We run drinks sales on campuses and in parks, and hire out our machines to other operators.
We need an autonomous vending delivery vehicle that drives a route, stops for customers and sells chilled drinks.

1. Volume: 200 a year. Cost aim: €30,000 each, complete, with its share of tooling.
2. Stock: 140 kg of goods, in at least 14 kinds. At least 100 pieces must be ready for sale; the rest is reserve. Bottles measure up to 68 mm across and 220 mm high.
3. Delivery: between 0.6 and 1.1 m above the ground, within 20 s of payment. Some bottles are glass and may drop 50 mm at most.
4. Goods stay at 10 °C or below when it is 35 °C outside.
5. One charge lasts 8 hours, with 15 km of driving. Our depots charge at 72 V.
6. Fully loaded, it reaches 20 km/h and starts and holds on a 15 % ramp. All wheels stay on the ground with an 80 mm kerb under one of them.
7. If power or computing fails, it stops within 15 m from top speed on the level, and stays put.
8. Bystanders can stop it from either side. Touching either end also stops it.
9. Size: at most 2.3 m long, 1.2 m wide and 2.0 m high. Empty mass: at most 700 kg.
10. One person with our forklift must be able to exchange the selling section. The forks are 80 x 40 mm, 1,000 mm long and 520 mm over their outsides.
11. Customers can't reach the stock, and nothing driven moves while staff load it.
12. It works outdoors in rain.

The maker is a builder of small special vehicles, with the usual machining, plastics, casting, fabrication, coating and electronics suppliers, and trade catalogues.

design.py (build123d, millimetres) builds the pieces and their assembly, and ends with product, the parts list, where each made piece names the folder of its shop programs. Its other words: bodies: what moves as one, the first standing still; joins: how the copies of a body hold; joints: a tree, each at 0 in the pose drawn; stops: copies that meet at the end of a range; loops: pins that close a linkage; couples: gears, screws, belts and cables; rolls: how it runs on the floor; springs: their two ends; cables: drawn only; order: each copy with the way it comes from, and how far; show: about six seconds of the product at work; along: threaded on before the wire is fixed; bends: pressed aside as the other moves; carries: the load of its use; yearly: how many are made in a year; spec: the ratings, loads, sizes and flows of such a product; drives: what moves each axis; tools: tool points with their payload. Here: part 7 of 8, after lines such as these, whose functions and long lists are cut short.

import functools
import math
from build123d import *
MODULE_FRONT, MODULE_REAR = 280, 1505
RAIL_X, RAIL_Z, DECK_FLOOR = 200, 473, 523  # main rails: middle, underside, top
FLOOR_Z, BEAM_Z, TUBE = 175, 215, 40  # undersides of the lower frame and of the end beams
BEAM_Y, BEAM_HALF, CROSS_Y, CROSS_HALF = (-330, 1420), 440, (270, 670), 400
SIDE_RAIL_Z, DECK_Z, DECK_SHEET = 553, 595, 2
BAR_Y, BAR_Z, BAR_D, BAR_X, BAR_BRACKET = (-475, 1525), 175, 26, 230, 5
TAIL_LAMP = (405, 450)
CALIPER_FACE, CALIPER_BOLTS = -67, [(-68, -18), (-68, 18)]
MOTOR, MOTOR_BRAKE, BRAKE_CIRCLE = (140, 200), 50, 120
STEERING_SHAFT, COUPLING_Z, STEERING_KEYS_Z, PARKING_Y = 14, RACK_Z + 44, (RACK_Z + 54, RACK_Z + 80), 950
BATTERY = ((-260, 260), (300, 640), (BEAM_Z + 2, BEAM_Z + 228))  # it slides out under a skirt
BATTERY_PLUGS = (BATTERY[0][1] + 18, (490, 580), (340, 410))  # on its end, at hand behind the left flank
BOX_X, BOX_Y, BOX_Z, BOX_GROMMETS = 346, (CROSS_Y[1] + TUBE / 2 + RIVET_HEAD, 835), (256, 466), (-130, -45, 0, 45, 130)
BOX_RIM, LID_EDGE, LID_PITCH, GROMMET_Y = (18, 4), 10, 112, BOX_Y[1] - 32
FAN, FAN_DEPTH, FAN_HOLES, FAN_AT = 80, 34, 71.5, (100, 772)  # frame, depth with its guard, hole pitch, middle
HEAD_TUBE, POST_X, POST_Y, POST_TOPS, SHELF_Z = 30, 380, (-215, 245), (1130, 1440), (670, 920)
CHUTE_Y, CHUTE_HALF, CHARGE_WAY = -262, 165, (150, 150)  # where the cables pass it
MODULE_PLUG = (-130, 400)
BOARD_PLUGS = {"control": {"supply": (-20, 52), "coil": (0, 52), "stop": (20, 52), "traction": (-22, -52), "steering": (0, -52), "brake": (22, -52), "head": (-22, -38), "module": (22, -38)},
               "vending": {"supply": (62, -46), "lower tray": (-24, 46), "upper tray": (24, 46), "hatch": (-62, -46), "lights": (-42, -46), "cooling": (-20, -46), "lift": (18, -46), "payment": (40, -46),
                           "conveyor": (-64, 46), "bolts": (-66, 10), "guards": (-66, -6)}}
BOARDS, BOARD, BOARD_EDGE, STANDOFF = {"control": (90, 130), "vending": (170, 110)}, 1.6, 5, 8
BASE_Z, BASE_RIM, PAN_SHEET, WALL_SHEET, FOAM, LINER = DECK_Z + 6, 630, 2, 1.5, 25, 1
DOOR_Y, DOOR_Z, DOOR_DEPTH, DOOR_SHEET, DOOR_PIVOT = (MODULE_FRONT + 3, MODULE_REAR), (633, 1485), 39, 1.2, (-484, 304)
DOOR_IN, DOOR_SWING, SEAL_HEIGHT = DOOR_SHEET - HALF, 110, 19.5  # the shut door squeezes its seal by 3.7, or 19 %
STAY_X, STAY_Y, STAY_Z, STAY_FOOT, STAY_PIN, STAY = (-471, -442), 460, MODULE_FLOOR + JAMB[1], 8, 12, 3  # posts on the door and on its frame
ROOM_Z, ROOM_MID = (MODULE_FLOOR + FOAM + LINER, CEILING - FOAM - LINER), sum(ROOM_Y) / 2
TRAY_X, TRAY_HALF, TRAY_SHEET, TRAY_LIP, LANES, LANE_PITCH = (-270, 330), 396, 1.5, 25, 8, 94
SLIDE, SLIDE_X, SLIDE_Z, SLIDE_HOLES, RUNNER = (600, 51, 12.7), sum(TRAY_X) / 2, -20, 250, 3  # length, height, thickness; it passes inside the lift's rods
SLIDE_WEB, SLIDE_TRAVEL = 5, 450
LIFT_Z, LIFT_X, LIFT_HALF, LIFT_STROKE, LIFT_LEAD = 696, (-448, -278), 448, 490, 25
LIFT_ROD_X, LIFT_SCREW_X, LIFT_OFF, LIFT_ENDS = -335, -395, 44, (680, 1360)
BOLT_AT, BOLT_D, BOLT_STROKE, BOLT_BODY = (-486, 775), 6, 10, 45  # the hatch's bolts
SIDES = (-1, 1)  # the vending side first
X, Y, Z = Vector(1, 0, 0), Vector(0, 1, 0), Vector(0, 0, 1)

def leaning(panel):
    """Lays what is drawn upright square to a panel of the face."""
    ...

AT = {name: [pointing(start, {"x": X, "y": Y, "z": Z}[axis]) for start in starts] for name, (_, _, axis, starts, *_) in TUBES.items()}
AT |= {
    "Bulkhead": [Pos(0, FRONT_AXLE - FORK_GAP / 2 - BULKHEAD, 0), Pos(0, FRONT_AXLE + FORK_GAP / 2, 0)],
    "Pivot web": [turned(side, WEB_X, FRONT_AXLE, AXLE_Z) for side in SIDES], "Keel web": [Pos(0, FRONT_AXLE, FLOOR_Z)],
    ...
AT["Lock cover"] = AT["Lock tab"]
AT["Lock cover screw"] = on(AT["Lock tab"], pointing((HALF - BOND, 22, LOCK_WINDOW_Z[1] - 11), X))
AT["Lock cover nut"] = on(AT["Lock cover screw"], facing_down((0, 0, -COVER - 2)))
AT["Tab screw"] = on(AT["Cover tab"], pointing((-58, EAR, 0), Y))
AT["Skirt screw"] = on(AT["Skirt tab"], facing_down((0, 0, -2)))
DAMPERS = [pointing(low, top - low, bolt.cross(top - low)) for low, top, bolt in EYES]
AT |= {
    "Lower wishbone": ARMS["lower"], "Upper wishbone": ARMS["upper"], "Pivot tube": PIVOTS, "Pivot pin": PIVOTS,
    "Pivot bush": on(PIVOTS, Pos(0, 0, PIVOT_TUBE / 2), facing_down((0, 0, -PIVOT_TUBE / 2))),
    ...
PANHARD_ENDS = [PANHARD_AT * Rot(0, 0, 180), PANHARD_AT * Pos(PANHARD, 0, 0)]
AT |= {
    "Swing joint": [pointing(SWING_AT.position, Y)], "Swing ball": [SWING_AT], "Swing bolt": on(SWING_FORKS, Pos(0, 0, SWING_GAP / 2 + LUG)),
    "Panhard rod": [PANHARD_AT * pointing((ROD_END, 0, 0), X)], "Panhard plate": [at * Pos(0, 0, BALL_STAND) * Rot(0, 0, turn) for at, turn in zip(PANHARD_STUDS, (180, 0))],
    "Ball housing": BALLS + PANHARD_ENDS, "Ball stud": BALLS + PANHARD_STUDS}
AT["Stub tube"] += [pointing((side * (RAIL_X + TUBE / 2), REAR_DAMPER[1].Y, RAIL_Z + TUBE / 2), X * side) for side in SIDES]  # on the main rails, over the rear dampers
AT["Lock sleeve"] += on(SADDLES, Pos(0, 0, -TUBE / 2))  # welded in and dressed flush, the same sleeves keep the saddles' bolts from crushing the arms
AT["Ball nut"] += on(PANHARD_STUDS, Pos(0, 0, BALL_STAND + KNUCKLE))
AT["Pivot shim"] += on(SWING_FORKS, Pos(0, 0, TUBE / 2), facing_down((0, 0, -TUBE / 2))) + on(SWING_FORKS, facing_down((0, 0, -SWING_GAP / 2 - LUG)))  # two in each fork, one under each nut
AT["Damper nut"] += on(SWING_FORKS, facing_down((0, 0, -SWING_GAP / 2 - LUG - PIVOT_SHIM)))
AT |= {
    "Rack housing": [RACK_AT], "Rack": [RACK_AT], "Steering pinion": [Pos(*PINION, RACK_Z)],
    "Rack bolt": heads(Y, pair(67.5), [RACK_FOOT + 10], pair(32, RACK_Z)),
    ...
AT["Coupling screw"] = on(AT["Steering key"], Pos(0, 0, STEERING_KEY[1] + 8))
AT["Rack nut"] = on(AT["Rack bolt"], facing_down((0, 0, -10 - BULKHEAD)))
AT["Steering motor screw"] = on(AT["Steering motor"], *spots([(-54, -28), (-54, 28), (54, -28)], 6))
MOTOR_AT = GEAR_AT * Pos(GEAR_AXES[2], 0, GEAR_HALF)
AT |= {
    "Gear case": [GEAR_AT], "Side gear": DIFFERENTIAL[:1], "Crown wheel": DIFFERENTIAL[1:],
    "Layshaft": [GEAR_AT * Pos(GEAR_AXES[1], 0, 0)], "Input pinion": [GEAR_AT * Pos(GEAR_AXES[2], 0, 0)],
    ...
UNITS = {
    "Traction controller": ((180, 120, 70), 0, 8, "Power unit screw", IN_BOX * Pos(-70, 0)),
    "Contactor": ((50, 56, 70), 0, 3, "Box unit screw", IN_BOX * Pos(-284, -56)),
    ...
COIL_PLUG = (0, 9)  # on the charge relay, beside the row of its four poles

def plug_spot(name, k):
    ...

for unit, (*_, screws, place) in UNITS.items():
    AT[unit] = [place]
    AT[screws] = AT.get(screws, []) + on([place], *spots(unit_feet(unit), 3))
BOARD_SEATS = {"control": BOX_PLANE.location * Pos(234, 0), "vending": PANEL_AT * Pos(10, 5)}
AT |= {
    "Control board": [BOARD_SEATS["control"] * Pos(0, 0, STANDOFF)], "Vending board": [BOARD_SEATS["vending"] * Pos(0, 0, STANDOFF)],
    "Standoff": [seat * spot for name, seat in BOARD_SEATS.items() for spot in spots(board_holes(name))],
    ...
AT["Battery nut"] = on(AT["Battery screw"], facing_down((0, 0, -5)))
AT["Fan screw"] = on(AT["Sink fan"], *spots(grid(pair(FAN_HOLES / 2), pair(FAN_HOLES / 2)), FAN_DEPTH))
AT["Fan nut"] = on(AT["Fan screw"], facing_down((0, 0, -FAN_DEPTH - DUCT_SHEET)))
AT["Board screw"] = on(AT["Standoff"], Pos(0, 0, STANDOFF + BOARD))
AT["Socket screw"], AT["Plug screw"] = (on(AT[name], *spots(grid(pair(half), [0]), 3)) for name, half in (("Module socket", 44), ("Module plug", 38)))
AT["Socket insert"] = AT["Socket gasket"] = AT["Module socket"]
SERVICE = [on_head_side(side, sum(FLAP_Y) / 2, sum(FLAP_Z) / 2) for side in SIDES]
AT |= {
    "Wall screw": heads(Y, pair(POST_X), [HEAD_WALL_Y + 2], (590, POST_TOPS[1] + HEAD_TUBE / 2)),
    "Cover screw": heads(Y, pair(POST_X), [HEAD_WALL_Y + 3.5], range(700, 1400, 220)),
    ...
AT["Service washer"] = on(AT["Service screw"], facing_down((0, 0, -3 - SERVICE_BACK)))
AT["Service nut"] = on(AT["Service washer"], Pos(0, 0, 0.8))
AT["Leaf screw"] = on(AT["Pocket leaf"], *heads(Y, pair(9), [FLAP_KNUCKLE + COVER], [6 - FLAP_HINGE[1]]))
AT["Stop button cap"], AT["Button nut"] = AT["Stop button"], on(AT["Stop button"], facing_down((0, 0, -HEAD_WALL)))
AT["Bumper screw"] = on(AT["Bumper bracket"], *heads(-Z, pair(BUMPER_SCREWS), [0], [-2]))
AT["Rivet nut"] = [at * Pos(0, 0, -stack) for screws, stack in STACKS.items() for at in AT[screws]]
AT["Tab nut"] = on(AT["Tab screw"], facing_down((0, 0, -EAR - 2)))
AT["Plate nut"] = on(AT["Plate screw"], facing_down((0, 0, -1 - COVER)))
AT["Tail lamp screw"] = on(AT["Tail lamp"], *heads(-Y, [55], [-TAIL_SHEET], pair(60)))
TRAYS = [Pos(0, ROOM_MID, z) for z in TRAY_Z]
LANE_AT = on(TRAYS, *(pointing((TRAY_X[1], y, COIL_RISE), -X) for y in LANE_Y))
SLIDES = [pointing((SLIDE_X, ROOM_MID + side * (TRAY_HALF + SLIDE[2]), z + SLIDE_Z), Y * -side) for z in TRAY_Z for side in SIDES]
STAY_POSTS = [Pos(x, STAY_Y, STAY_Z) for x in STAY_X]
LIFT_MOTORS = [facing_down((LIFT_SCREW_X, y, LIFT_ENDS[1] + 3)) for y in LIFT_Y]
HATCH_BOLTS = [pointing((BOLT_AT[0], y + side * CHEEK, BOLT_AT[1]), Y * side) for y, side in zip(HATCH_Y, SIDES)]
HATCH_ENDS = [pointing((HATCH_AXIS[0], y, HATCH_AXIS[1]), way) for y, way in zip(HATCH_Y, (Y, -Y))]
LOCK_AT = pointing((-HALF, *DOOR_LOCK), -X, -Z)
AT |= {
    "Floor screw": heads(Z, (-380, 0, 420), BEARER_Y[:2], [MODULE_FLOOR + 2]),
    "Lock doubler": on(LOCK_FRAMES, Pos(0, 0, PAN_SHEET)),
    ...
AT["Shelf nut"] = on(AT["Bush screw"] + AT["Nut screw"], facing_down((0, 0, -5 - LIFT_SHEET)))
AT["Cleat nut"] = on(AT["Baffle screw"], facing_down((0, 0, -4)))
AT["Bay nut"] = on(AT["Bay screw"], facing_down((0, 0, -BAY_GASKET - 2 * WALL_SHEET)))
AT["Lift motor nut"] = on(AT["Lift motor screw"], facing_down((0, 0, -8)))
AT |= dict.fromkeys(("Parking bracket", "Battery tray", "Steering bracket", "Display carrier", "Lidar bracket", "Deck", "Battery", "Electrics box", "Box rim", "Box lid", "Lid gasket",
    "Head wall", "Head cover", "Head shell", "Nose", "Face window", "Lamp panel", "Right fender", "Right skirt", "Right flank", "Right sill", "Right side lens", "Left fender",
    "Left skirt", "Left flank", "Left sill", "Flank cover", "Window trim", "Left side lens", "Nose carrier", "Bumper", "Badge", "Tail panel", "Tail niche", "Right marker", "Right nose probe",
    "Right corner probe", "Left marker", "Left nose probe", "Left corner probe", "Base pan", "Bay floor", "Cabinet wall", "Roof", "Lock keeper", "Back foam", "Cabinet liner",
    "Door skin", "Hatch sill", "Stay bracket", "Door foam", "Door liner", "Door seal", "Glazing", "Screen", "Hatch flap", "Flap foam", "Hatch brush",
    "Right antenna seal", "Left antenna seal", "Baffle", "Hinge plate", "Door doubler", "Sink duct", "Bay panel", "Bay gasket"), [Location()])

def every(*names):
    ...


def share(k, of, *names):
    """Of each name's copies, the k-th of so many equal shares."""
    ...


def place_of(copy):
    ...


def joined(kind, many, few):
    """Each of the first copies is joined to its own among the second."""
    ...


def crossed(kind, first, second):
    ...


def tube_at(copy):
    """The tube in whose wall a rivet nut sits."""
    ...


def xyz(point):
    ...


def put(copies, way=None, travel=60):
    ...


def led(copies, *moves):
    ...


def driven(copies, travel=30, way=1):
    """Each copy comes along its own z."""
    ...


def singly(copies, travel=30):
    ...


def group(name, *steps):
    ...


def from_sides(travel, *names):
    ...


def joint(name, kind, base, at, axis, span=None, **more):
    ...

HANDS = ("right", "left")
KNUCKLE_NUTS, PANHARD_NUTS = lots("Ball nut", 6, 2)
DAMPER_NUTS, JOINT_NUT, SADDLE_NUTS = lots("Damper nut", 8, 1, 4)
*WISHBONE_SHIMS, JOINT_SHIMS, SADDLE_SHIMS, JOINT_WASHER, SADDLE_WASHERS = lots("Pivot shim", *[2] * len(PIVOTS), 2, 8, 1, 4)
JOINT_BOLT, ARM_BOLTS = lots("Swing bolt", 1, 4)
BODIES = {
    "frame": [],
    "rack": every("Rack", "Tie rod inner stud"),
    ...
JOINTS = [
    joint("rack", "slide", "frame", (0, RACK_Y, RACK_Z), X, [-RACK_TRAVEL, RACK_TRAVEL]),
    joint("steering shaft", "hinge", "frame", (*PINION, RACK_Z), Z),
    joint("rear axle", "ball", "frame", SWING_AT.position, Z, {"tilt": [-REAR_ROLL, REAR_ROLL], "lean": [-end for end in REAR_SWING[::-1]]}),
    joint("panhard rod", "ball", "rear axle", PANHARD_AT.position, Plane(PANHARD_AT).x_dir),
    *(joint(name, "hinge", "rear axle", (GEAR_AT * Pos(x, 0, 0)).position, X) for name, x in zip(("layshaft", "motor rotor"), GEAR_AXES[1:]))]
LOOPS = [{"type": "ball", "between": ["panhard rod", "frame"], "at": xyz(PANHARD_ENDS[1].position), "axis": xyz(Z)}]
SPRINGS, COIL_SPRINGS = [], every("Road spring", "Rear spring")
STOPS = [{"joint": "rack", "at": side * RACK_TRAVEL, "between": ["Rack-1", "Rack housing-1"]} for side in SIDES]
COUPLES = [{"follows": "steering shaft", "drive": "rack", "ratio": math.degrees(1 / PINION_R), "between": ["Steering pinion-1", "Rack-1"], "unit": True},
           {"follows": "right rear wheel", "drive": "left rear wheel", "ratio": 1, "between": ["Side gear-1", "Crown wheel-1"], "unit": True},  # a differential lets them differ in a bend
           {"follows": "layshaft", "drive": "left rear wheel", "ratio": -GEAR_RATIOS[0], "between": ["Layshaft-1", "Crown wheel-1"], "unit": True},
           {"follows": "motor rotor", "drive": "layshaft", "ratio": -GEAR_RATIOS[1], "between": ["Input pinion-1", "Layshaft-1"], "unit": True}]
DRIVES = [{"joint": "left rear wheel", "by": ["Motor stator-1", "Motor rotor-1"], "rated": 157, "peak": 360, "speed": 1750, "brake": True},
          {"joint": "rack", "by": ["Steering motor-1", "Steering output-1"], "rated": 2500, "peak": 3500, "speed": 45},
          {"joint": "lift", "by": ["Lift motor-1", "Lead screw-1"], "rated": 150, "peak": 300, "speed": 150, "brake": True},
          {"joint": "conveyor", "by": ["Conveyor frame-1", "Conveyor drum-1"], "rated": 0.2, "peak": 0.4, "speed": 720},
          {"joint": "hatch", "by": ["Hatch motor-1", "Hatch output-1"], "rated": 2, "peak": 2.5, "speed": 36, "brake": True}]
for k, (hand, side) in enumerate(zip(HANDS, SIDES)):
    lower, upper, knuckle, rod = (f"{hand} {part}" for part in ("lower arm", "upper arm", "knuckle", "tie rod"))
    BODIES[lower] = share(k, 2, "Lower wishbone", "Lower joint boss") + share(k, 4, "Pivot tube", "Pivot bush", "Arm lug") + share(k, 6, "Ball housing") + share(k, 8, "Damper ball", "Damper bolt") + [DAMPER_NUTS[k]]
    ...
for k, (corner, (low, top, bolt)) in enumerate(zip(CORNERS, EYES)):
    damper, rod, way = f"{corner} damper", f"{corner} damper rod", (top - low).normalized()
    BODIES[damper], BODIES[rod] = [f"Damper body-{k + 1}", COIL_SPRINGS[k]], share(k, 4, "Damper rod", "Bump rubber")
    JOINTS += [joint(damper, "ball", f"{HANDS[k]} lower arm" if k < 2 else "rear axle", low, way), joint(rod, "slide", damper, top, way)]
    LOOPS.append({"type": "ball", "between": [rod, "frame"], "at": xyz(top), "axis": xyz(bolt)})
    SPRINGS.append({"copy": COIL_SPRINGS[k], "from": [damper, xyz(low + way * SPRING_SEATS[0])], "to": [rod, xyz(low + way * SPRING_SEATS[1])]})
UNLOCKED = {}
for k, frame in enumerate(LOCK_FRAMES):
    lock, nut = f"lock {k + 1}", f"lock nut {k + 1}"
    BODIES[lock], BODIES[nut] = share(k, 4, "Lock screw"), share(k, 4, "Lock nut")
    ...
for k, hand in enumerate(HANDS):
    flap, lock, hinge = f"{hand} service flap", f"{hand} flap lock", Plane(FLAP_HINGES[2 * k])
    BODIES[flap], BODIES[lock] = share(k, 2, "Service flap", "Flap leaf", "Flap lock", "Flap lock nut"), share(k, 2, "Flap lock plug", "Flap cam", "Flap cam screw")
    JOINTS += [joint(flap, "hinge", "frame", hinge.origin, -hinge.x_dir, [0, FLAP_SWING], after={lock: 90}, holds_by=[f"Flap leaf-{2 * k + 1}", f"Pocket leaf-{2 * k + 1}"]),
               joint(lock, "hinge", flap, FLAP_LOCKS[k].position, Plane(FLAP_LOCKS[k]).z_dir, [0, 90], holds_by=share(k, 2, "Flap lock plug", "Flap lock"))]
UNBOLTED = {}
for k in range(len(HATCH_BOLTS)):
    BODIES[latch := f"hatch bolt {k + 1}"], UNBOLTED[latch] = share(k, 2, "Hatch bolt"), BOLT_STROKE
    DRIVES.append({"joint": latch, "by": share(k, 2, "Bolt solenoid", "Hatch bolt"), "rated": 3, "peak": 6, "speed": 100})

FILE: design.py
# A forklift raises the module off its locks, and then draws it out to the rear
JOINTS += [joint("module", "slide", "frame", (0, (MODULE_FRONT + MODULE_REAR) / 2, BASE_Z), Z, [0, 120], after=UNLOCKED, lifts_off=True, comes_out=True),
           joint("door", "hinge", "module", (*DOOR_PIVOT, DOOR_Z[0]), Z, [0, DOOR_SWING], after={"door handle": 90}, holds_by=["Lock cam-1", "Lock keeper-1"]),
           joint("door stay", "hinge", "door", AT["Door stay"][0].position, Z),
           joint("door handle", "hinge", "door", LOCK_AT.position, -X, [0, 90], holds_by=["Lock handle-1", "Lock body-1"]),
           *(joint(latch, "slide", "door", at.position, Plane(at).z_dir, [0, BOLT_STROKE]) for latch, at in zip(UNBOLTED, HATCH_BOLTS)),
           joint("hatch", "hinge", "door", HATCH_ENDS[0].position, Y, [0, 70], after=UNBOLTED),
           joint("lift", "slide", "module", (LIFT_ROD_X, ROOM_MID, LIFT_Z), Z, [0, LIFT_STROKE]),
           joint("conveyor", "hinge", "lift", AT["Conveyor drum"][0].position, X)]
LOOPS.append({"type": "slot", "between": ["door stay", "module"], "at": xyz(STAY_POSTS[1].position + Z * (STAY_FOOT + STAY / 2)), "axis": xyz(Z), "along": xyz(X)})
STOPS.append({"joint": "door", "at": DOOR_SWING, "between": ["Door stay-1", "Stay post-2"]})
STOPS += [{"joint": "lift", "at": 0, "between": ["Lift shelf-1", "Rod collar-1"]}, {"joint": "lift", "at": LIFT_STROKE, "between": ["Linear bush-1", "Rod collar-3"]}]
for k, at in enumerate(LIFT_MOTORS):
    BODIES[screw := f"lift screw {k + 1}"] = share(k, 2, "Lead screw")
    JOINTS.append(joint(screw, "hinge", "module", at.position, Z))
    COUPLES.append({"follows": screw, "drive": "lift", "ratio": -360 / LIFT_LEAD, "between": [f"Lead screw-{k + 1}", f"Lead nut-{k + 1}"], "unit": True})
for k, (at, clear) in enumerate(zip(TRAYS, ({"lift": LIFT_STROKE}, {}))):  # the lower tray is loaded with the lift up
    BODIES[drawer := f"tray {k + 1}"] = share(k, 2, "Tray", "Divider", "Tray rail", "Tray screw", "Lane motor", "Lane screw", "Riser", "Riser screw")
    JOINTS.append(joint(drawer, "slide", "module", at.position + Z * SLIDE_Z, -X, [0, SLIDE_TRAVEL], after={"door handle": 90, "door": DOOR_SWING, **clear},
                        holds_by=[f"Tray rail-{2 * k + 1}", f"Cabinet rail-{2 * k + 1}"]))
for k, at in enumerate(LANE_AT):
    BODIES[spiral := f"spiral {k + 1}"] = share(k, len(LANE_AT), "Coil", "Coil driver", "Coil screw")
    JOINTS.append(joint(spiral, "hinge", f"tray {k // LANES + 1}", at.position, X))
    DRIVES.append({"joint": spiral, "by": [f"Lane motor-{k + 1}", f"Coil driver-{k + 1}"], "rated": 1.5, "peak": 3, "speed": 150})

# Welds are MIG; dividers, runners and rails on the liner are spot welded. Glue is polyurethane; the covers are bonded to their tabs and carriers in a jig,
# and come off with them. Screws without a locking nut go in with medium thread locker.
# The open corners of pan, roof, door and box are welded shut, and the cabinet's seams are sealed
RAILS, OUTRIGGERS = every("Main rail"), share(1, 2, "Stub tube")
JOINS = [
    *crossed("weld", "Floor rail", "Cross tube"), ["Keel-1", "Cross tube-1", "weld"], ["Keel-1", "End beam-1", "weld"],
    *joined("weld", "Mid post", "Cross tube"), *joined("weld", "End post", "End beam"), *joined("weld", every("Mid post", "End post"), RAILS * 4),
    *crossed("weld", every("Bulkhead", "Deck rib", "Head sill"), RAILS), *crossed("weld", "Bulkhead", "Keel"), *crossed("weld", "Deck rib", "Side rail"),
    *crossed("weld", every("Pivot web", "Keel web"), "Bulkhead"), *crossed("weld", "Keel web", every("Keel", "Pivot web")),
    ["Sink duct-1", "Cross tube-2", "weld"], *joined("press", "Fan nut", "Sink duct"), *joined("press", "Lidar dowel", "Lidar plate"), *crossed("glue", "Bumper bracket", "Bumper"),
    *crossed("weld", "Battery tray", "Floor rail"), *crossed("weld", "Swing lug", ["Cross tube-2"]), ["Steering bracket-1", "Bulkhead-2", "weld"],
    *joined("weld", OUTRIGGERS, RAILS), *joined("weld", "Frame lug", RAILS + OUTRIGGERS), *joined("weld", "Lock sleeve", every("Side rail", "Trailing arm")), *joined("weld", "Lock tab", "Side rail"),
    *crossed("weld", every("Lidar plate", "Front bar bracket"), ["End beam-1"]), *crossed("weld", "Rear bar bracket", ["End beam-2"]), *crossed("weld", "Parking bracket", RAILS),
    *joined("weld", every("Front post", "Rear post"), "Head sill"), *joined("weld", "Head tie", every("Front post") * 3), *joined("weld", "Head tie", every("Rear post") * 3),
    *crossed("weld", "Head beam", every("Rear post", "Lidar bracket")), *crossed("weld", "Display carrier", "Front post"), *joined("weld", every("Cover ear", "Antenna bracket"), every("Rear post") * 4),
    *([nut, tube_at(nut), "crimp"] for nut in every("Rivet nut")), *joined("press", "Tab nut", "Cover tab"), *joined("press", "Lock cover nut", "Lock tab"),
    ["Box rim-1", "Electrics box-1", "weld"], ["Lid gasket-1", "Box lid-1", "glue"], *crossed("weld", "Wheel house", "Head sill"),
    ["Lidar seal-1", "Head shell-1", "glue"], *joined("glue", every("Right antenna seal", "Left antenna seal"), "Antenna"),
    *joined("weld", "Pivot tube", every("Lower wishbone", "Upper wishbone")), *joined("weld", every("Lower joint boss", "Joint boss"), every("Lower wishbone", "Upper wishbone")),
    *joined("weld", "Arm lug", every("Lower wishbone", "Trailing arm")), *joined("press", "Pivot bush", "Pivot tube"),
    *joined("weld", "Steering arm", "Knuckle"), *joined("weld", "Stub axle", "Knuckle"),
    *joined("weld", "Trailing arm", "Swing beam"), *joined("weld", share(0, 2, "Stub tube"), ["Swing beam-1", "Trailing arm-1"]), ["Swing joint-1", "Stub tube-1", "weld"],
    *joined("weld", "Panhard plate", ["Stub tube-2", "End beam-2"]), *joined("weld", "Axle saddle", "Axle tube"),
    *joined("weld", "Axle flange", "Axle tube"), *joined("weld", "Bearing housing", "Axle tube"), *joined("weld", "Caliper plate", "Bearing housing"),
    *joined("press", every("Bearing outer ring")[:4], "Front hub"), *joined("press", "Axle dowel", "Axle flange"),
    *joined("press", "Standoff", ["Electrics box-1", "Control panel-1"]),
    *joined("glue", "Cover tab", every("Right fender", "Left fender") + every("Head shell") * 4), *crossed("glue", "Nose carrier", every("Nose", "Right fender", "Left fender")),
    *joined("glue", "Skirt tab", every("Right skirt", "Left skirt")), *crossed("glue", "Tail panel", every("Tail niche", "Rear camera") + every("Flat probe")[2:]),
    *crossed("glue", "Head shell", every("Face window", "Lamp panel", "Right side lens", "Left side lens", "Right marker", "Left marker", "Service tray", "Roof camera")),
    *crossed("glue", "Lamp panel", every("Right head lamp", "Left head lamp", "Camera dome")), *crossed("glue", "Nose", every("Badge", "Right nose probe", "Left nose probe")),
    *(join for k, hand in enumerate(("Right", "Left")) for join in ([f"{hand} sill-1", f"{hand} flank-1", "glue"], [f"{hand} corner probe-1", f"{hand} fender-1", "glue"],
                                                                    [f"Flat probe-{k + 1}", f"{hand} skirt-1", "glue"], [f"Light guide-{k + 1}", f"{hand} head lamp-1", "glue"])),
    ["Flank cover-1", "Left flank-1", "glue"], ["Window trim-1", "Face window-1", "glue"],
    *joined("press", "Arch clip", every("Right fender", "Left fender")), *joined("glue", "Flap leaf", "Service flap"), *joined("glue", "Flap buffer", "Service tray"),
    *crossed("weld", "Base pan", every("Lock doubler", "Guide strip", "Bearer", "Cabinet wall", "Lower socket")),
    *crossed("weld", ["Door rail-1"], "Bearer"), *crossed("weld", "Door rail", "Door stile"), *crossed("weld", "Cabinet wall", every("Door stile")[::2]),
    ["Lock keeper-1", "Door stile-3", "weld"], ["Upper socket-1", "Roof-1", "weld"], *joined("press", "Door bush", every("Lower socket", "Upper socket")),
    *crossed("weld", "Cabinet liner", every("Runner", "Evaporator rail", "Lift foot", "Lift head", "Baffle cleat", "Sensor cleat")), *joined("weld", "Divider", "Tray"),
    *crossed("weld", "Outlet duct", "Bay panel"), [*every("Outlet duct"), "weld"],
    ["Bay gasket-1", "Bay panel-1", "glue"], ["Condenser collar-1", "Condensing unit-1", "glue"], ["Rail sleeve-1", "Door rail-2", "glue"],
    *joined("press", "Bay nut", "Cabinet wall"), *joined("press", "Cooling nut", "Bay floor"),
    *crossed("weld", "Hinge plate", ["Lower socket-1", "Base pan-1", "Bearer-1"]), *crossed("glue", "Floor foam", ["Base pan-1", "Deck foam-1"]),
    *crossed("glue", ["Deck foam-1"], every("Bearer")[2:]), *joined("glue", "Deck liner", "Deck foam"), *crossed("glue", "Cabinet wall", every("End foam", "Back foam")),
    *crossed("glue", "Cabinet liner", every("Partition foam", "End foam", "Back foam", "Light strip", "Partition sleeve")), *crossed("glue", "Roof", ["Deck foam-2", "Door rail-2", "Roof antenna-1"]),
    *crossed("glue", "Deck foam", every("Partition foam", "End foam", "Back foam")),
    *joined("press", "Screw bush", "Lift foot"), *joined("press", "Cleat nut", "Baffle cleat"), *joined("press", "Shelf nut", "Lift shelf"), ["Lift hood-1", "Lift shelf-1", "weld"],
    *crossed("weld", "Door doubler", ["Door skin-1", "Hinge collar-1", "Stay bracket-1"]), ["Flap grip-1", "Hatch flap-1", "glue"],
    *crossed("weld", "Door skin", every("Hatch cheek", "Hinge collar", "Stay bracket")), *joined("weld", "Stay post", ["Stay bracket-1", "Door rail-1"]),
    *crossed("glue", "Hatch brush", "Hatch cheek"), ["Flap foam-1", "Hatch flap-1", "glue"], *crossed("weld", "Hatch sill", "Hatch cheek"), *crossed("weld", "Flap hub", "Hatch flap"),
    *crossed("glue", "Door skin", every("Door foam", "Glazing", "Screen")), *crossed("glue", "Door liner", every("Door foam", "Door seal"))]


# ---------------------------------------------------------------- order of assembly
def welded_frame():
    return [*put("Cross tube"), *put("Floor rail", Z), *put("Keel", -Y), *put("Battery tray", Z), *put("Mid post", Z), *put("Swing lug", Y), *put("Sink duct", Z, 300),
            *put("Bulkhead", Z, 100), *put("Keel web", -Z), *from_sides(150, "Pivot web"), *put("Steering bracket", Y),
            *put(["End beam-1"], Z), *put(share(0, 2, "End post"), Z), *put(every("Deck rib")[:2], Z), *put("Main rail", Z, 150), *put(["Deck rib-3"], -Z, 150),
            *put(share(1, 2, "End post"), -Z), *put(["End beam-2"], -Z), *put("Side rail", Z), *put(share(0, 2, "Lock sleeve"), Z), *put("Lock tab", -Z),
            *driven(OUTRIGGERS, 60), *put("Frame lug", -Z, 40), *put("Parking bracket", -Z), *put(["Panhard plate-2"], -Z),
            *put("Lidar plate", Z), *put(every("Front bar bracket", "Rear bar bracket"), -Z),
            *put("Head sill", Z), *put(every("Front post", "Rear post"), Z), *put("Wheel house", Z, 950), *(step for k, side in enumerate(SIDES) for step in put(every("Head tie")[k::2], X * side)),
            *put("Head beam", Z), *put("Lidar bracket", Z), *put(every("Cover ear", "Antenna bracket", "Display carrier"), -Y), *driven(every("Lock cover nut", "Fan nut", "Lidar dowel"), 15), *driven("Rivet nut", 20)]


def wishbone(k, level):
    n, out = k + 2 * (level == "upper"), X * SIDES[k]
    return group(f"{HANDS[k]} {level} wishbone", put(share(k, 2, f"{level.title()} wishbone")), put([f"Pivot tube-{n + 1}", every("Lower joint boss", "Joint boss")[n]], -Z),
                 put(share(k, 4, "Arm lug"), Z) if level == "lower" else [], driven(share(n, 4, "Pivot bush")), driven(share(n, 4, "Pivot pin"), 150),
                 put(share(n, 6, "Ball housing", "Ball stud"), out))


def coil_over(k):
    return [*share(k, 4, "Damper body", "Damper rod", "Bump rubber"), *every("Damper ball")[k::4], COIL_SPRINGS[k]]


def front_corner(k):
    hand, out, nuts = HANDS[k], X * SIDES[k], KNUCKLE_NUTS[k::2]
    inner, outer = share(k, 3, "Bearing inner ring"), share(k, 3, "Bearing outer ring")
    hub = group(f"{hand} front hub", put(share(k, 2, "Front hub")), put([inner[0], outer[0]], -out), put(share(k, 2, "Front spacer"), out, 80), put([inner[1], outer[1]], out))
    corner = group(f"{hand} corner", put(share(k, 2, "Knuckle")), put(share(k, 2, "Stub axle"), out, 110), put(share(k, 2, "Steering arm"), -out),
                   wishbone(k, "lower"), put([f"@{hand} lower wishbone"], -Z), driven(nuts[:1], 20), wishbone(k, "upper"), put([f"@{hand} upper wishbone"], Z), driven(nuts[1:2], 20),
                   put(share(k, 2, "Tie rod", "Tie rod inner stud", "Tie rod outer stud"), Z), driven(nuts[2:]),
                   put(coil_over(k), Plane(DAMPERS[k]).z_dir, 160), driven(share(k, 8, "Damper bolt"), 70), driven([DAMPER_NUTS[k]]),
                   hub, put([f"@{hand} front hub"], out, 110), driven(share(k, 4, "Hub washer")), driven(share(k, 4, "Hub nut")), *brake(k))
    return [*corner, *put([f"@{hand} corner"], out, 250), *put(WISHBONE_SHIMS[k] + WISHBONE_SHIMS[k + 2], out), *driven(share(k, 4, "Pivot bolt") + share(k + 2, 4, "Pivot bolt")),
            *driven(share(k + 4, 8, "Damper bolt"), 120), *driven([DAMPER_NUTS[k + 4]], 80)]


def brake(k):
    return driven(share(k, 4, "Brake disc"), 80), put(share(k, 4, "Caliper"), -Y, 80), driven(share(k, 4, "Caliper bolt"))


def axle_half(k):
    name, out = f"{HANDS[k]} axle half", X * SIDES[k]
    keys = share(k, 2, "Key")
    return [*group(name, put(share(k, 2, "Axle tube")), put(share(k, 2, "Axle saddle")[::SIDES[k]][:1], out, 220), put(share(k, 2, "Axle saddle")[::SIDES[k]][1:], out, 220),
                   put(share(k, 2, "Axle flange"), -out), put(share(k, 2, "Bearing housing"), out), put(share(k, 2, "Caliper plate"), out)),
            *put([f"@{name}"], out), *driven(share(k, 2, "Axle dowel")), *driven(share(k, 2, "Axle bolt")),
            *group(f"{HANDS[k]} half shaft", put(share(k, 2, "Half shaft")), driven(keys[:1])), *put([f"@{HANDS[k]} half shaft"], out, 420),
            *put(share(k + 4, 6, "Bearing inner ring", "Bearing outer ring"), out, 110), *driven(share(k, 2, "Retainer"), 90), *driven(share(k, 2, "Retainer screw")),
            *driven(share(k, 2, "Rear spacer"), 90), *driven(keys[1:]), *driven(share(k, 2, "Rear hub"), 90), *driven(share(k + 2, 4, "Hub washer")), *driven(share(k + 2, 4, "Hub nut")),
            *(step for steps in brake(k + 2) for step in steps)]


def swing_frame():
    frame = group("swing frame", put("Swing beam"), from_sides(60, "Trailing arm"), driven(share(1, 2, "Lock sleeve"), 50), put(["Stub tube-1"], -Y), put(["Stub tube-2"], Y),
                  put(["Panhard plate-1", *share(1, 2, "Arm lug")], Z), put(every("Swing joint", "Swing ball"), -Y))
    return [*frame, *put(["@swing frame"], -Z, 100), *put(SADDLE_SHIMS, -Z), *driven(ARM_BOLTS, 75), *driven(SADDLE_WASHERS), *driven(SADDLE_NUTS)]


def panhard_rod():
    rod = group("panhard rod", put("Panhard rod"), *(put(share(k + 4, 6, "Ball housing", "Ball stud"), Plane(end).x_dir) for k, end in enumerate(PANHARD_ENDS)))
    return [*rod, *put(["@panhard rod"], -Z), *driven(PANHARD_NUTS)]


def running_gear():
    axle = group("rear axle", put(every("Gear case", "Side gear", "Crown wheel", "Layshaft", "Input pinion")), put(every("Motor stator", "Motor rotor"), X), *(led([bolt], X * 24, (place_of(bolt).origin - MOTOR_AT.position - X * 8) * 0.6) for bolt in every("Motor bolt")),
                 put(every("Motor brake", "Motor brake disc"), X), driven("Motor brake bolt", 70), axle_half(0), axle_half(1), swing_frame())
    return [*led(every("Rack housing", "Rack", "Steering pinion"), Y * 100, Z * 400, Y * -700), *(step for bolt in every("Rack bolt") for step in led([bolt], Y * 130, Z * 400)),
            *driven("Rack nut", 20), *driven(["Steering key-1"], 15), *put(every("Coupling", "Coupling slider"), Z),
            *group("steering motor", put(every("Steering motor", "Steering output")), driven(["Steering key-2"], 15)), *led(["@steering motor"], Z * 300, Y * -700),
            *singly("Steering motor screw", 300), *driven("Coupling screw"), *units("Brake unit screw"), *front_corner(0), *front_corner(1),
            *axle, *put(["@rear axle"], -Z, 250), *put(JOINT_SHIMS, -Z), *driven(JOINT_BOLT, 75), *driven(JOINT_WASHER), *driven(JOINT_NUT), *panhard_rod(),
            *(step for k in (2, 3) for step in led(coil_over(k), Vector(0, -80, 0), X * SIDES[k - 2] * 100)),
            *driven(share(1, 4, "Damper bolt") + share(3, 4, "Damper bolt"), 70), *driven(DAMPER_NUTS[2:4] + DAMPER_NUTS[6:])]


def units(screws, fitted=None):
    return [*driven([f"{name}-1" for name, unit in UNITS.items() if unit[3] == screws and name != fitted]), *driven(screws)]


def board(k, name):
    return [*driven(share(k, 2, "Standoff"), 20, -1), *driven(name), *driven(share(k, 2, "Board screw"))]


def electrics_box():
    box = group("electrics box", put("Electrics box"), put("Box rim", Y), driven(every("Grommet")[:len(BOX_GROMMETS)]), board(0, "Control board"), put("Heat sink", -Y),
                units("Power unit screw"), led("Minus bar", Y * 10, Z * 20, Y * 150), units("Box unit screw", "Minus bar"))
    return [*box, *led(["@electrics box"], Y * 45, X * 700), *singly("Box screw", 170), *group("box lid", put("Box lid"), put("Lid gasket", -Y)), *put(["@box lid"], Y, 35), *driven("Lid screw")]


def electrics():
    *in_houses, in_lid = every("Grommet")[len(BOX_GROMMETS):]
    floor = group("floor lid", put("Floor lid"), driven([in_lid, "Chute grommet-1"]), units("Horn screw"))
    kit = [f"{name}-1" for name, unit in UNITS.items() if unit[3] == "Head unit screw"]
    on_shelf = lambda copies, z: [copy for copy in copies if z < place_of(copy).origin.Z < z + 10]
    shelves = [step for k, z in enumerate(SHELF_Z) for step in (*group(f"shelf {k + 1}", put(share(k, 2, "Head shelf")), driven(on_shelf(kit, z)), driven(on_shelf(every("Head unit screw"), z))),
                                                               *led([f"@shelf {k + 1}"], Z * 10, X * 850), *(step for screw in share(k, 2, "Shelf screw") for step in led([screw], Z * 30, X * place_of(screw).origin.X)))]
    return [*driven("Sink fan"), *driven("Fan screw", 50), *driven(in_houses), *floor, *led(["@floor lid"], Z * 50, Y * -700), *driven("Floor lid screw"), *shelves, *units("Display screw"),
            *put("Deck", Z, 100), *driven(every("Deck bolt", "Deck screw")), *driven("Lock seat"), *driven("Seat screw"), *driven(every("Module socket", "Socket insert", "Socket gasket")), *driven("Socket screw")]

def covers():
    def tab(n):
        return [*group(f"tab {n + 1}", put([f"Cover tab-{n + 1}"]), driven([f"Tab nut-{n + 1}"], 15)), *put([f"@tab {n + 1}"], X * -SIDES[n % 2], 100)]

    def pocket(k):
        name, out, own = f"{HANDS[k]} service", Plane(SERVICE[k]).z_dir, functools.partial(share, k, 2)
        flap = group(f"{name} flap", put(own("Service flap")), *(put(share(n, 4, "Flap leaf", "Pocket leaf"), -out) for n in (2 * k, 2 * k + 1)),
                     put(own("Flap lock", "Flap lock plug"), out), driven(own("Flap lock nut")), put(own("Flap cam"), -out), driven(own("Flap cam screw")))
        return [*group(f"{name} pocket", put(own("Service tray")), driven(("Service switch", "Charging socket")[k], 120), driven(own("Service screw")), driven(own("Service washer")),
                       driven(own("Service nut")), driven(own("Flap buffer")), flap, put([f"@{name} flap"], out), driven(own("Leaf screw"))), *put([f"@{name} pocket"], -out)]

    fenders = [step for k, hand in enumerate(("Right", "Left")) for step in (*put(f"{hand} fender", X * SIDES[k], 150), *put(f"{hand} corner probe", X * SIDES[k]), *driven(share(k, 2, "Arch clip")), *tab(k))]
    nose = group("nose", put("Nose carrier"), fenders, put("Nose", -Y), put(every("Badge", "Right nose probe", "Left nose probe"), -Y, 80))
    shell = group("head shell", put("Head shell"), *(tab(n) for n in range(2, 6)), pocket(0), pocket(1),
                  *(put(share(k, 2, "Stop button", "Stop button cap"), place_of(f"Stop button-{k + 1}").z_dir) for k in (0, 1)), driven("Button nut", 50), put("Roof camera", Z, 80),
                  put("Right marker", -X), put("Left marker", X), put("Right side lens", -X - Y), put("Left side lens", X - Y))
    return [*driven("Corner lidar"), *driven("Corner lidar screw"), *nose, *put(["@nose"], -Y, 800), *driven("Nose screw"),
            *group("bumper", put("Bumper"), put("Bumper bracket", Y, 150), driven("Number plate"), driven("Plate screw"), driven("Plate nut", 15)), *put(["@bumper"], -Y, 200), *driven("Bumper screw"),
            *shell, *put(["@head shell"], -Y, 700), *led("Tab screw", Y * 25, Z * 100, Y * 300),
            *put("Lidar seal", Z), *put("Roof lidar", Z), *(step for screw in every("Lidar screw") for step in led([screw], Z * -180, Y * 300)), *driven("Satellite antenna"),
            *from_sides(100, "Antenna"), *driven("Antenna screw"), *({"put": [bead], "in_place": "poured"} for bead in every("Right antenna seal", "Left antenna seal")),
            *put(every("Face window", "Lamp panel"), -Y), *put("Window trim", -Y), *put(every("Right head lamp", "Left head lamp", "Camera dome"), -Plane(leaning("lamps")).y_dir, 80), *driven("Light guide"),
            *led("Head wall", Y * 18, Z * 1100), *driven("Wall screw"), *put("Head cover", Y), *driven("Cover screw")]


def tray(k):
    lanes = [step for n in range(k * LANES, (k + 1) * LANES) for step in (
        *group(f"lane {n + 1}", put([f"Lane motor-{n + 1}", f"Coil driver-{n + 1}"]), put([f"Coil-{n + 1}"], Plane(LANE_AT[n]).y_dir, 20), driven([f"Coil screw-{n + 1}"], 15)),
        *put([f"@lane {n + 1}"], Z, 100))]
    slides = [step for n in (2 * k, 2 * k + 1) for step in put(share(n, 4, "Cabinet rail", "Tray rail"), Plane(SLIDES[n]).z_dir)]
    return [*slides, *driven(share(k, 2, "Runner screw"), 15), *group(f"tray {k + 1}", put(share(k, 2, "Tray")), put(share(k, 2, "Divider"), Z), lanes, driven(share(k, 2, "Lane screw"), 80),
                                                                      put(share(k, 2, "Riser"), -X, 620), driven(share(k, 2, "Riser screw"))),
            *put([f"@tray {k + 1}"], -X, 850), *driven(share(k, 2, "Tray screw"))]


def module():
    lift = group("lift", put("Lift shelf"), put("Lift hood", Z), driven("Shelf nut", 15), led(every("Conveyor frame", "Conveyor belt", "Conveyor drum"), Z * 60, X * 200), driven("Conveyor screw"),
                 driven("Linear bush", 40), driven("Bush screw"), driven("Lift rod", 700), driven(share(0, 2, "Rod collar"), 40, -1), driven(share(1, 2, "Rod collar"), 170), driven("Collar screw"))
    cleats = [step for k, way in enumerate((Y, -Y)) for step in (*group(f"cleat {k + 1}", put(share(k, 2, "Baffle cleat")), driven(share(k, 2, "Cleat nut"), 15)), *put([f"@cleat {k + 1}"], way))]
    room = group("cold room", put("Cabinet liner"), *(put(every(name)[k::2], way) for name in ("Runner", "Lift foot", "Lift head") for k, way in enumerate((Y, -Y))), put("Evaporator rail", -X),
                 cleats, put("Sensor cleat", Y), driven(every("Guard sensor")[1:]), driven(every("Guard screw")[2:]),
                 units("Evaporator screw"), tray(1), tray(0), led("Baffle", X * -28, Z * 22, Z * 18 - X * 10, X * -200), driven("Baffle screw"), units("Lift sensor screw"), put("Light strip", -X, 100),
                 put("Partition foam", -Y), driven("Partition sleeve", 35), put("End foam", Y), put("Back foam", X))
    flap = group("hatch flap", put("Hatch flap"), driven("Flap hub"), put("Flap foam", X), put("Flap grip", -X))
    door = group("door", put("Door skin"), put("Hatch cheek", X), put("Hatch sill", X), put("Hinge collar", X), driven("Hinge pin", 45, -1), driven("Hinge screw"),
                 led("Door doubler", Y * 15, X * 80), put("Stay bracket", X), put(["Stay post-1"], Z), driven("Door stay"), driven(["Stay washer-1"]), driven(["Stay screw-1"]),
                 put("Hatch brush", X), flap, put(["@hatch flap"], -X), put("Flap pin", Y),
                 put(every("Hatch motor", "Hatch output"), -Y), driven("Hatch motor screw"), driven("Hub screw"),
                 driven(every("Bolt solenoid", "Hatch bolt")), driven("Solenoid screw", 60), put(every("Glazing", "Screen"), X), put(every("Lock body", "Lock handle"), -X),
                 driven(every("Door lock nut", "Lock stud nut")), driven("Lock cam"), driven("Cam screw"), put("Door foam", X), put("Door liner", X), put("Door seal", X))
    panel = group("control panel", put("Control panel"), board(1, "Vending board"), units("Panel unit screw"))
    roof = group("roof", put("Roof"), driven("Upper socket"), driven(["Door bush-2"]), put(["Deck foam-2"], -Z), put(["Deck liner-2"], -Z), put("Roof antenna", Z))
    floor = group("bay floor", put("Bay floor"), driven("Cooling nut", 15), driven("Cooling stud"))
    cooling = group("condensing unit", put("Condensing unit"), put("Condenser collar", Z, 230))
    grille = group("bay panel", put("Bay panel"), *(put([half], -X) for half in every("Outlet duct")), put("Bay gasket", -X, 80))
    return group("module", put("Base pan"), put("Guide strip", -Z), put(every("Lock doubler", "Bearer", "Lower socket"), Z), put("Hinge plate", Z), put("Lock screw", Z, 120), put(["Door rail-1"], Z), put(["Stay post-2"], Z), put("Door stile", Z),
                 put(["Door rail-2"], Z), put("Cabinet wall", X), put("Lock keeper", -X), driven(["Door bush-1"]), put(["Guard sensor-1"], Z), driven("Rail sleeve", 40), driven(share(0, 3, "Guard screw")),
                 put("Module plug", Z), driven("Plug screw"), floor, put(["@bay floor"], Z, 900), driven("Floor screw"), driven("Bay nut", 15),
                 put("Floor foam", Z, 900), put(["Deck foam-1"], Z, 900), put(["Deck liner-1"], Z, 900), room, put(["@cold room"], Z, 900), lift, put(["@lift"], -X, 200),
                 *(led([f"Rod screw-{k + 1}"], Z * -12, Y * -100 * side, Z * 14, X * -250) for k, side in enumerate(SIDES)), driven(share(1, 2, "Rod screw"), 18),
                 led("Screw bush", Z * 8, X * -250), *(led(share(k, 2, "Lift motor", "Lead screw", "Lead nut"), Z * 8, X * -250) for k in (0, 1)), driven("Lift motor screw", 110),
                 *(led(share(k, 2, "Lift motor nut"), Z * -15, Y * -70 * side, X * -250) for k, side in enumerate(SIDES)), led("Nut screw", Z * 40, X * -250),
                 panel, put(["@control panel"], -Y), driven("Panel screw"),
                 door, led(["@door"], Z * 20, X * -320), *(led([copy], Z * 20, X * 60 - Y * 30, Z * 900) for copy in ("Stay washer-2", "Stay screw-2")), roof, put(["@roof"], Z),
                 cooling, put(["@condensing unit"], X, 450), driven("Cooling screw"), grille, put(["@bay panel"], X, 80), driven("Bay screw"))


def finish():
    niche = group("tail niche", put("Tail niche"), driven("Rear radar"), driven("Radar screw"))
    tail = group("tail", put("Tail panel"), put(every("Tail lamp", "Rear camera") + every("Flat probe")[2:], Y), driven("Tail lamp screw"), niche, put(["@tail niche"], -Y, 80))
    skirts, screws, flanks = [], [], []
    for k, (hand, out) in enumerate((("Right", -X), ("Left", X))):
        skirts += [*group(f"{hand} skirt", put(f"{hand} skirt"), put(share(k, 2, "Skirt tab"), -out), driven([f"Flat probe-{k + 1}"])), *put([f"@{hand} skirt"], out),
                   *led(share(k, 2, "Skirt screw"), Z * -40, out * -60, Z * -400)]
        screws += led(share(k, 2, "Battery screw"), Z * 30, out * 300)
        flanks += [*group(f"{hand} flank", put(f"{hand} flank"), put(f"{hand} sill", out - Y), put(every("Flank cover")[:k], out)), *led([f"@{hand} flank"], Z * -105, out * 250)]
    wheels = [step for k in range(4) for step in put(share(k, 4, "Rim", "Tyre"), X * SIDES[k % 2], 200)]
    trims = [step for k in range(4) for step in (*group(f"trim {k + 1}", put(share(k, 4, "Wheel trim")), driven(share(k, 4, "Trim screw"), 15)), *put([f"@trim {k + 1}"], X * SIDES[k % 2]))]
    return [*module(), *put(["@module"], Z, 150), *driven("Lock nut", 40), *skirts, *from_sides(30, "Lock cover"), *driven("Lock cover screw"),
            *put("Battery", X, 850), *screws, *driven("Battery nut"), *flanks, *driven("Flank screw"), *tail, *put(["@tail"], Y, 100), *driven("Niche screw", 80),
            *put("Front bar", -Y, 200), *put("Rear bar", Y), *driven("Bar screw"), *wheels, *driven("Wheel bolt"), *trims]


# ---------------------------------------------------------------- cables and pipes
# 72 V, 120 A peak: pack - main fuse 125 A - contactor - traction controller - minus bar - pack. The controller feeds the motor's three phases and reads its encoder;
#   its key lead precharges it, and the contactor closes only then: nothing else lies behind the contactor. The charge relay and the branch fuses are fed between main fuse and contactor,
#   the branch fuses by a link of 25 mm2 like the main leads. Every thin lead starts behind a branch fuse of its own: the key lead (1.5 mm2 on 10 A), the control converter's feed
#   (4 mm2 on 25 A) and the service converter's (4 mm2 on 15 A). All return to the minus bar.
#   The charging socket is dead until a plug's pilot closes the charge relay (both poles, 10 mm2 each, fuse 40 A); the pilot also opens the stop circuit, so the vehicle can't drive off.
#   The relay's coil takes 12 V through the pilot, from the stop relay's terminals. This side floats; the pack watches its insulation from the frame, and reports it, its charge and its limits by CAN.
# 12 V, 1000 W: the control converter, set to 13.8 V, supplies the sensor hub, where the backup battery floats behind its relay and its fuse of 100 A. Converter and battery
#   each have a plus and a minus lead of 25 mm2, good for 130 A: 74 A lose 0.22 V on the way to the hub. The hub's fused outlets feed the control board (fuse 3 A), steering motor (25 A on 2 x 4 mm2, with its own
#   driver and angle sensor), brake unit (20 A on 2 x 4 mm2), parking actuator (13 A, at rest only), stop relay and motor brake (4 A), the heat sink's fans (2 A, their speed watched),
#   computer, router, receiver, display, lamps, indicators, horn, lidars, cameras, radar and the chains of ultrasonic probes (23 A together).
# 24 V, 25 A on 2 x 4 mm2: the service converter supplies only the module's socket of 30 A, while the plug closes its enable loop; so cooling and telemetry run on through charges and stops.
# In the module: the fuse block feeds the condensing unit (7 A on 15), the lift driver (two steppers with encoders and brakes, 7 A on 10) and the vending board (3 A on 5),
#   which switches the sixteen lane motors and reads their home switches, reverses the hatch motor, switches conveyor, hatch bolts, lights and evaporator fans, and feeds the guard relay.
#   The payment unit runs the screen. The lift moves only while both bolts' switches say shut; the hatch, limited to 1 A or 10 N at its edge, only while the lift's sensor says down.
#   The guard relay is closed only while its three sensors see the door latched and both trays home. Open, it takes the lift driver's torque away by wire, so that the brakes fall,
#   opens both channels of the stop circuit through the module's plug, and tells the board, which halts spirals and conveyor. For loading, the lift is parked before the door is opened.
# Stop circuit: main switch, both stop buttons, both contact bars, the charging pilot and the module's guard relay end at the stop relay, which watches the contactor's mirror contact.
#   By wire alone, a stop drops the contactor, drops the motor brake's coil and applies the brake unit; the steering stays fed, and loses its enable 4 s later.
#   The motor brake's coil also lies in series with the controller's brake output, which opens at rest or when CAN falls silent. So its springs apply it on a broken wire,
#   a dead supply or a hung processor: 384 N m stop 765 kg from 25 km/h in 11 m, and hold it on 23 %.
#   The main switch also wakes the pack and closes the backup relay; without it all is dead. CAN links board, controller, pack, steering, brakes, parking actuator, hub and module.
# The front brake hoses rise in an arch, and the door's three cables hang in loops: their slack for lock and droop, and for the open door.
# Plugs, the ties at each end and every 250, and the edge strip in ribs and shelves are left out
def cable(d, finish, *route):
    """Straight runs between points, with bends of four diameters where there is room; a name among the points changes the body."""
    body, points = "frame", []
    for item in route:
        if isinstance(item, str):
            body = item
        else:
            points.append((body, Vector(item)))
    runs, through = [(b - a).length for (_, a), (_, b) in zip(points, points[1:])], []
    for k, ((first, a), (second, b)) in enumerate(zip(points, points[1:])):
        way, bends = (b - a).normalized(), (k > 0, k < len(runs) - 1)
        ease = min(4 * d, (runs[k] - 1) / max(sum(bends), 1))
        through += [[first, xyz(a + way * ease * bends[0]), xyz(way)], [second, xyz(b - way * ease * bends[1]), xyz(way)]]
    return {"d": d, "finish": finish, "through": through}


def lead(name, k, length=40):
    """From a unit's plug straight out."""
    return [(AT[name][0] * Pos(*plug_spot(name, k), UNITS[name][0][2] + 8 + out)).position for out in (0, length)]


def board_lead(name, plug, length=50):
    return [(BOARD_SEATS[name] * Pos(*BOARD_PLUGS[name][plug], STANDOFF + BOARD + out)).position for out in (0, length)]


def stub(name, k, point, way, length=30):
    """Into a point of a copy from the side that `way` names; both as the piece is drawn."""
    return [(AT[name][k] * Pos(Vector(point) + Vector(way) * out)).position for out in (length, 0)]


TRUNK_Z, LOOM_Z = 492, 815  # between the main rails; over the lower shelf
POWER, SIGNAL, SUPPLY, PIPE, HOSE = "orange rubber", "black rubber", "red rubber", "copper", "dark grey rubber"


def out_of_box(start, grommet, dx=0, dy=0, z=TRUNK_Z):
    x = BOX_GROMMETS[grommet] + dx
    return [start, *[(start.X, GROMMET_Y + dy, start.Z)] * (abs(start.X - x) > 60), (x, GROMMET_Y + dy, min(start.Z, 425)), (x, GROMMET_Y + dy, z)]


def off_shelf(name, k, z=LOOM_Z):
    tip = lead(name, k)[0]
    return [tip, Vector(tip.X, tip.Y, z)]


def down_chute(name, k, x, z=TRUNK_Z):
    return [*off_shelf(name, k), (x, CHUTE_Y, LOOM_Z), (x, CHUTE_Y, z)]


def to_upper_shelf(name, k, x):
    return [(x, 240, LOOM_Z), (x, 240, 1070), *off_shelf(name, k, 1070)[::-1]]


def in_box(d, finish, first, second):
    return cable(d, finish, first[0], Vector(first[0].X, GROMMET_Y, first[0].Z), Vector(second[0].X, GROMMET_Y, second[0].Z), second[0])


def to_pack(x, y):
    """From between the main rails, under the left one, to a plug on the pack's end."""
    face, _, span = BATTERY_PLUGS
    under, z = (RAIL_Z + BATTERY[2][1]) / 2, sum(span) / 2
    return [(x, y, TRUNK_Z), (x + 100, y, under), (face + 60, y, under), (face + 60, y, z), (face, y, z)]


def chassis_cables():
    hub, relay, controller, pack_y = "Sensor hub", "Stop relay", "Traction controller", sum(BATTERY_PLUGS[1]) / 2
    cables = [cable(10, POWER, *out_of_box(lead(name, 0)[0], 1, dx), *to_pack(BOX_GROMMETS[1] + dx, pack_y + dy)) for name, dx, dy in (("Main fuse", 6, 30), ("Minus bar", -6, 0))]
    links = [(10, "Main fuse", 1, "Contactor", 0), (10, "Contactor", 1, controller, 2), (10, "Minus bar", 1, controller, 1), (10, "Main fuse", 1, "Branch fuses", 3), (4, "Branch fuses", 0, controller, 7),
             (6, "Branch fuses", 1, "Control converter", 0), (6, "Minus bar", 2, "Control converter", 1), (6, "Branch fuses", 2, "Service converter", 0), (6, "Minus bar", 2, "Service converter", 1),
             (7, "Main fuse", 1, "Charge relay", 0), (7, "Minus bar", 3, "Charge relay", 3)]
    cables += [in_box(d, POWER, lead(first, a), lead(second, b)) for d, first, a, second, b in links]
    coil = stub("Charge relay", 0, (*COIL_PLUG, UNITS["Charge relay"][0][2] + 8), Z)[1]
    cables += [cable(5, SUPPLY, *down_chute(hub, 2, 124), *out_of_box(board_lead("control", "supply")[0], 4)[::-1]),
               in_box(4, SIGNAL, board_lead("control", "coil"), lead("Contactor", 2)), in_box(5, SIGNAL, board_lead("control", "traction"), lead(controller, 0)),
               cable(5, SIGNAL, *out_of_box(lead(controller, 0)[0], 2, -5, -7), (42, 720, TRUNK_Z), *to_pack(42, pack_y - 15)),
               cable(4, SIGNAL, *out_of_box(coil, 2, -5, 7), (-57, 720, TRUNK_Z), *down_chute(relay, 10, -57)[::-1])]
    for k, (dx, dy) in enumerate(((-7, -4), (0, 6), (7, -4))):
        cables.append(cable(9, POWER, *out_of_box(lead(controller, 3 + k)[0], 0, dx, dy), (-120 + 14 * k, 1020, TRUNK_Z), (110 + 18 * k, 1130 - 8 * k, TRUNK_Z),
                            "rear axle", *stub("Motor stator", 0, (0, MOTOR[0] / 2 + 18, 86 + 18 * k), Y, 90)))
    for k, (pole, stud) in enumerate(((1, 0), (-1, 10))):  # plus, then minus
        level, off = TRUNK_Z + 6 * pole, 4 * pole
        cables += [cable(11, SUPPLY if pole > 0 else SIGNAL, *out_of_box(lead("Control converter", 2 + k)[0], 3, 6 * pole, 5, level), (93, 720, level),
                         (93, CHUTE_Y + 6 * pole, level), (93, CHUTE_Y + 6 * pole, LOOM_Z - 6 * pole), *off_shelf(hub, stud, LOOM_Z - 6 * pole)[::-1]),
                   cable(7, POWER, *out_of_box(lead("Charge relay", 1 + k)[0], 2, 5, off, TRUNK_Z + off), (60, 710, TRUNK_Z + off), (60, 240, TRUNK_Z + off),
                         *((CHARGE_WAY[0] - off, CHARGE_WAY[1] + off, z + off) for z in (TRUNK_Z, 610)), (335 - off, 115, 610 + off), (335 - off, 115, 935),
                         *stub("Charging socket", 0, (2 * off, 0, -32), -Z, 70 + off))]
    feed, *link = (stub("Sink fan", k, (x, -FAN / 2, 20), -Y, 38) for k, x in ((1, 0), (0, 20), (1, -20)))
    cables += [
        cable(5, SUPPLY, *down_chute(hub, 2, 22), (22, feed[0].Y, TRUNK_Z), (22, feed[0].Y, 400), feed[0] + Z * 100, *feed),
        cable(4, SUPPLY, *link[1][::-1], *(end[0] + Z * 45 for end in link[::-1]), *link[0]),  # from fan to fan, over the swing frame
        cable(5, SIGNAL, *down_chute(relay, 10, MODULE_PLUG[0]), *stub("Module socket", 0, (0, -10, 0), -Z, DECK_FLOOR + DECK_SHEET - TRUNK_Z)),
        cable(5, SIGNAL, *out_of_box(lead(controller, 0)[0], 0, 0, -10), (-140, 1040, TRUNK_Z), (110, 1190, TRUNK_Z), "rear axle", *stub("Motor stator", 0, (0, MOTOR[0] / 2, MOTOR[1] - 10), Y, 50)),
        cable(5, SUPPLY, *out_of_box(lead(controller, 6)[0], 1, 0, 10), (-45, 1040, TRUNK_Z), (120, 1180, TRUNK_Z), (170, 1220, 410), "rear axle", *stub("Motor brake", 0, (0, MOTOR[0] / 2, 35), Y, 50)),
        cable(5, SUPPLY, *out_of_box(lead(controller, 6)[0], 1, 0, -10), *down_chute(relay, 7, -45)[::-1]),
        cable(4, SIGNAL, *out_of_box(lead("Contactor", 2)[0], 2, -7), (-32, 720, TRUNK_Z), *down_chute(relay, 9, -32)[::-1]),
        cable(10, SUPPLY, *out_of_box(lead("Service converter", 2)[0], 3, 1, -5), (MODULE_PLUG[0] + 5, 700, TRUNK_Z), (MODULE_PLUG[0] + 5, MODULE_PLUG[1], TRUNK_Z), stub("Module socket", 0, (5, 0, 0), Z)[1]),
        cable(5, SIGNAL, *out_of_box(board_lead("control", "module")[0], 4, -7, 4), (MODULE_PLUG[0] - 5, 690, TRUNK_Z), (MODULE_PLUG[0] - 5, MODULE_PLUG[1], TRUNK_Z), stub("Module socket", 0, (-5, 0, 0), Z)[1]),
        cable(10, SUPPLY, *down_chute(hub, 2, 81), (81, 132, TRUNK_Z), stub("Steering motor", 0, (111, 28, 78), Z)[1]),
        cable(4, SIGNAL, *down_chute(relay, 11, -20), *stub("Steering motor", 0, (10, 0, 76), Z, 66)),
        cable(5, SIGNAL, *out_of_box(board_lead("control", "steering")[0], 4, -7, -4), (110, 720, TRUNK_Z), (110, 230, TRUNK_Z), *stub("Steering motor", 0, (0, 0, 76), Z, 66)),
        cable(5, SIGNAL, *out_of_box(board_lead("control", "brake")[0], 4, 0, -8), (118, 720, TRUNK_Z), (118, -60, TRUNK_Z), *stub("Brake unit", 0, (75, 33, 42), Y, 74)),
        cable(4, SIGNAL, *down_chute(relay, 8, 62), *stub("Brake unit", 0, (62, 33, 42), Y, 74)),
        cable(5, SIGNAL, *out_of_box(board_lead("control", "head")[0], 4, 0, 8), *down_chute(hub, 1, 130)[::-1]),
        cable(5, SIGNAL, *out_of_box(board_lead("control", "stop")[0], 4, 7), *down_chute(relay, 0, 137)[::-1]),
        cable(10, SUPPLY, *down_chute(hub, 2, 50), *stub("Brake unit", 0, (50, 33, 42), Y, 74)),
        cable(7, SUPPLY, *down_chute(hub, 2, 32), (32, PARKING_Y - 72, TRUNK_Z), *stub("Parking actuator", 0, (32, 40, 30), Y, 32)),
        cable(5, SIGNAL, *out_of_box(board_lead("control", "brake")[0], 4, 7, 7), (85, PARKING_Y - 72, TRUNK_Z), *stub("Parking actuator", 0, (85, 40, 30), Y, 32)),
        cable(4, SIGNAL, *down_chute(relay, 3, -25), *to_pack(-25, pack_y - 30)),
        cable(4, SIGNAL, *down_chute(hub, 6, 0, lead("Horn", 0, 25)[1].Z), *lead("Horn", 0, 25)[::-1]),
        cable(5, SIGNAL, *down_chute(relay, 1, -150, 300), (-150, -385, 300), (-150, -385, BAR_Z), (-150, BAR_Y[0] + BAR_D / 2, BAR_Z)),
        cable(5, SIGNAL, *down_chute(relay, 2, -146), (-146, 1380, TRUNK_Z), (-146, 1380, 380), *((-146, BEAM_Y[1] - TUBE / 2 - 3, z) for z in (300, BAR_Z)), (-146, BAR_Y[1] - BAR_D / 2, BAR_Z)),
        cable(5, SIGNAL, *down_chute(hub, 3, -80), (-80, 1330, TRUNK_Z), (0, 1370, 425), stub("Rear radar", 0, (0, 0, 0), Z)[1]),
        cable(4, SIGNAL, *down_chute(hub, 3, -87), (-87, 1430, TRUNK_Z), *stub("Rear camera", 0, (0, 0, -25), -Z)),
        cable(4, SIGNAL, *down_chute(hub, 4, -94), (-94, 1455, TRUNK_Z), *stub("Flat probe", 2, (-14, 0, -22), -Z, 26))]
    cables += [cable(4, SIGNAL, *stub("Flat probe", k, (14, 0, -22), -Z, 18)[::-1], *stub("Flat probe", k + 1, (-14, 0, -22), -Z, 18)) for k in (2, 3, 4)]
    for k, (hand, side) in enumerate(zip(HANDS, SIDES)):
        master = stub("Brake unit", 0, (-75 + 25 * k, -18, 42), -Y, 35)[::-1]
        cables += [cable(5, SIGNAL, *down_chute(hub, 5, side * 102), (side * 102, 1450, TRUNK_Z), (side * (TAIL_LAMP[0] + 40), 1452, 476), *stub("Tail lamp", k, (40, 0, 0), -Y, 30)),
                   cable(4, SIGNAL, *down_chute(hub, 4, side * 70), (side * 70, 870, TRUNK_Z), (side * 150, 870, 455), (side * 365, 870, 455), (side * 390, 740, 530), *stub("Flat probe", k, (14, 0, -22), -Z, 50)),
                   cable(5, HOSE, *master, (side * 130, -165, 332), (side * 160, -155, 400), (side * 215, -140, 380), f"{hand} knuckle", *stub("Caliper", k, (-100, 0, CALIPER_FACE - 8), -Z, 45)),
                   cable(5, HOSE, *stub("Brake unit", 0, (-90, 0, 36 + 12 * k), -X, 25)[::-1], (-115 + 6 * k, -140, TRUNK_Z + 6), (-115 + 6 * k, 890, TRUNK_Z + 6), (-115 + 6 * k, 890, 300),
                         "rear axle", (side * 100, 1000, 290), *stub("Caliper", k + 2, (-100, 0, CALIPER_FACE - 8), -Z, 260)),
                   cable(7, HOSE, *stub("Parking actuator", 0, (side * 60, -40, 30), -Y, 60)[::-1], (side * 90, 1010, 340),
                         "rear axle", *stub("Caliper", k + 2, (-100, 26 * side, CALIPER_FACE), -Z, 290))]
    return cables
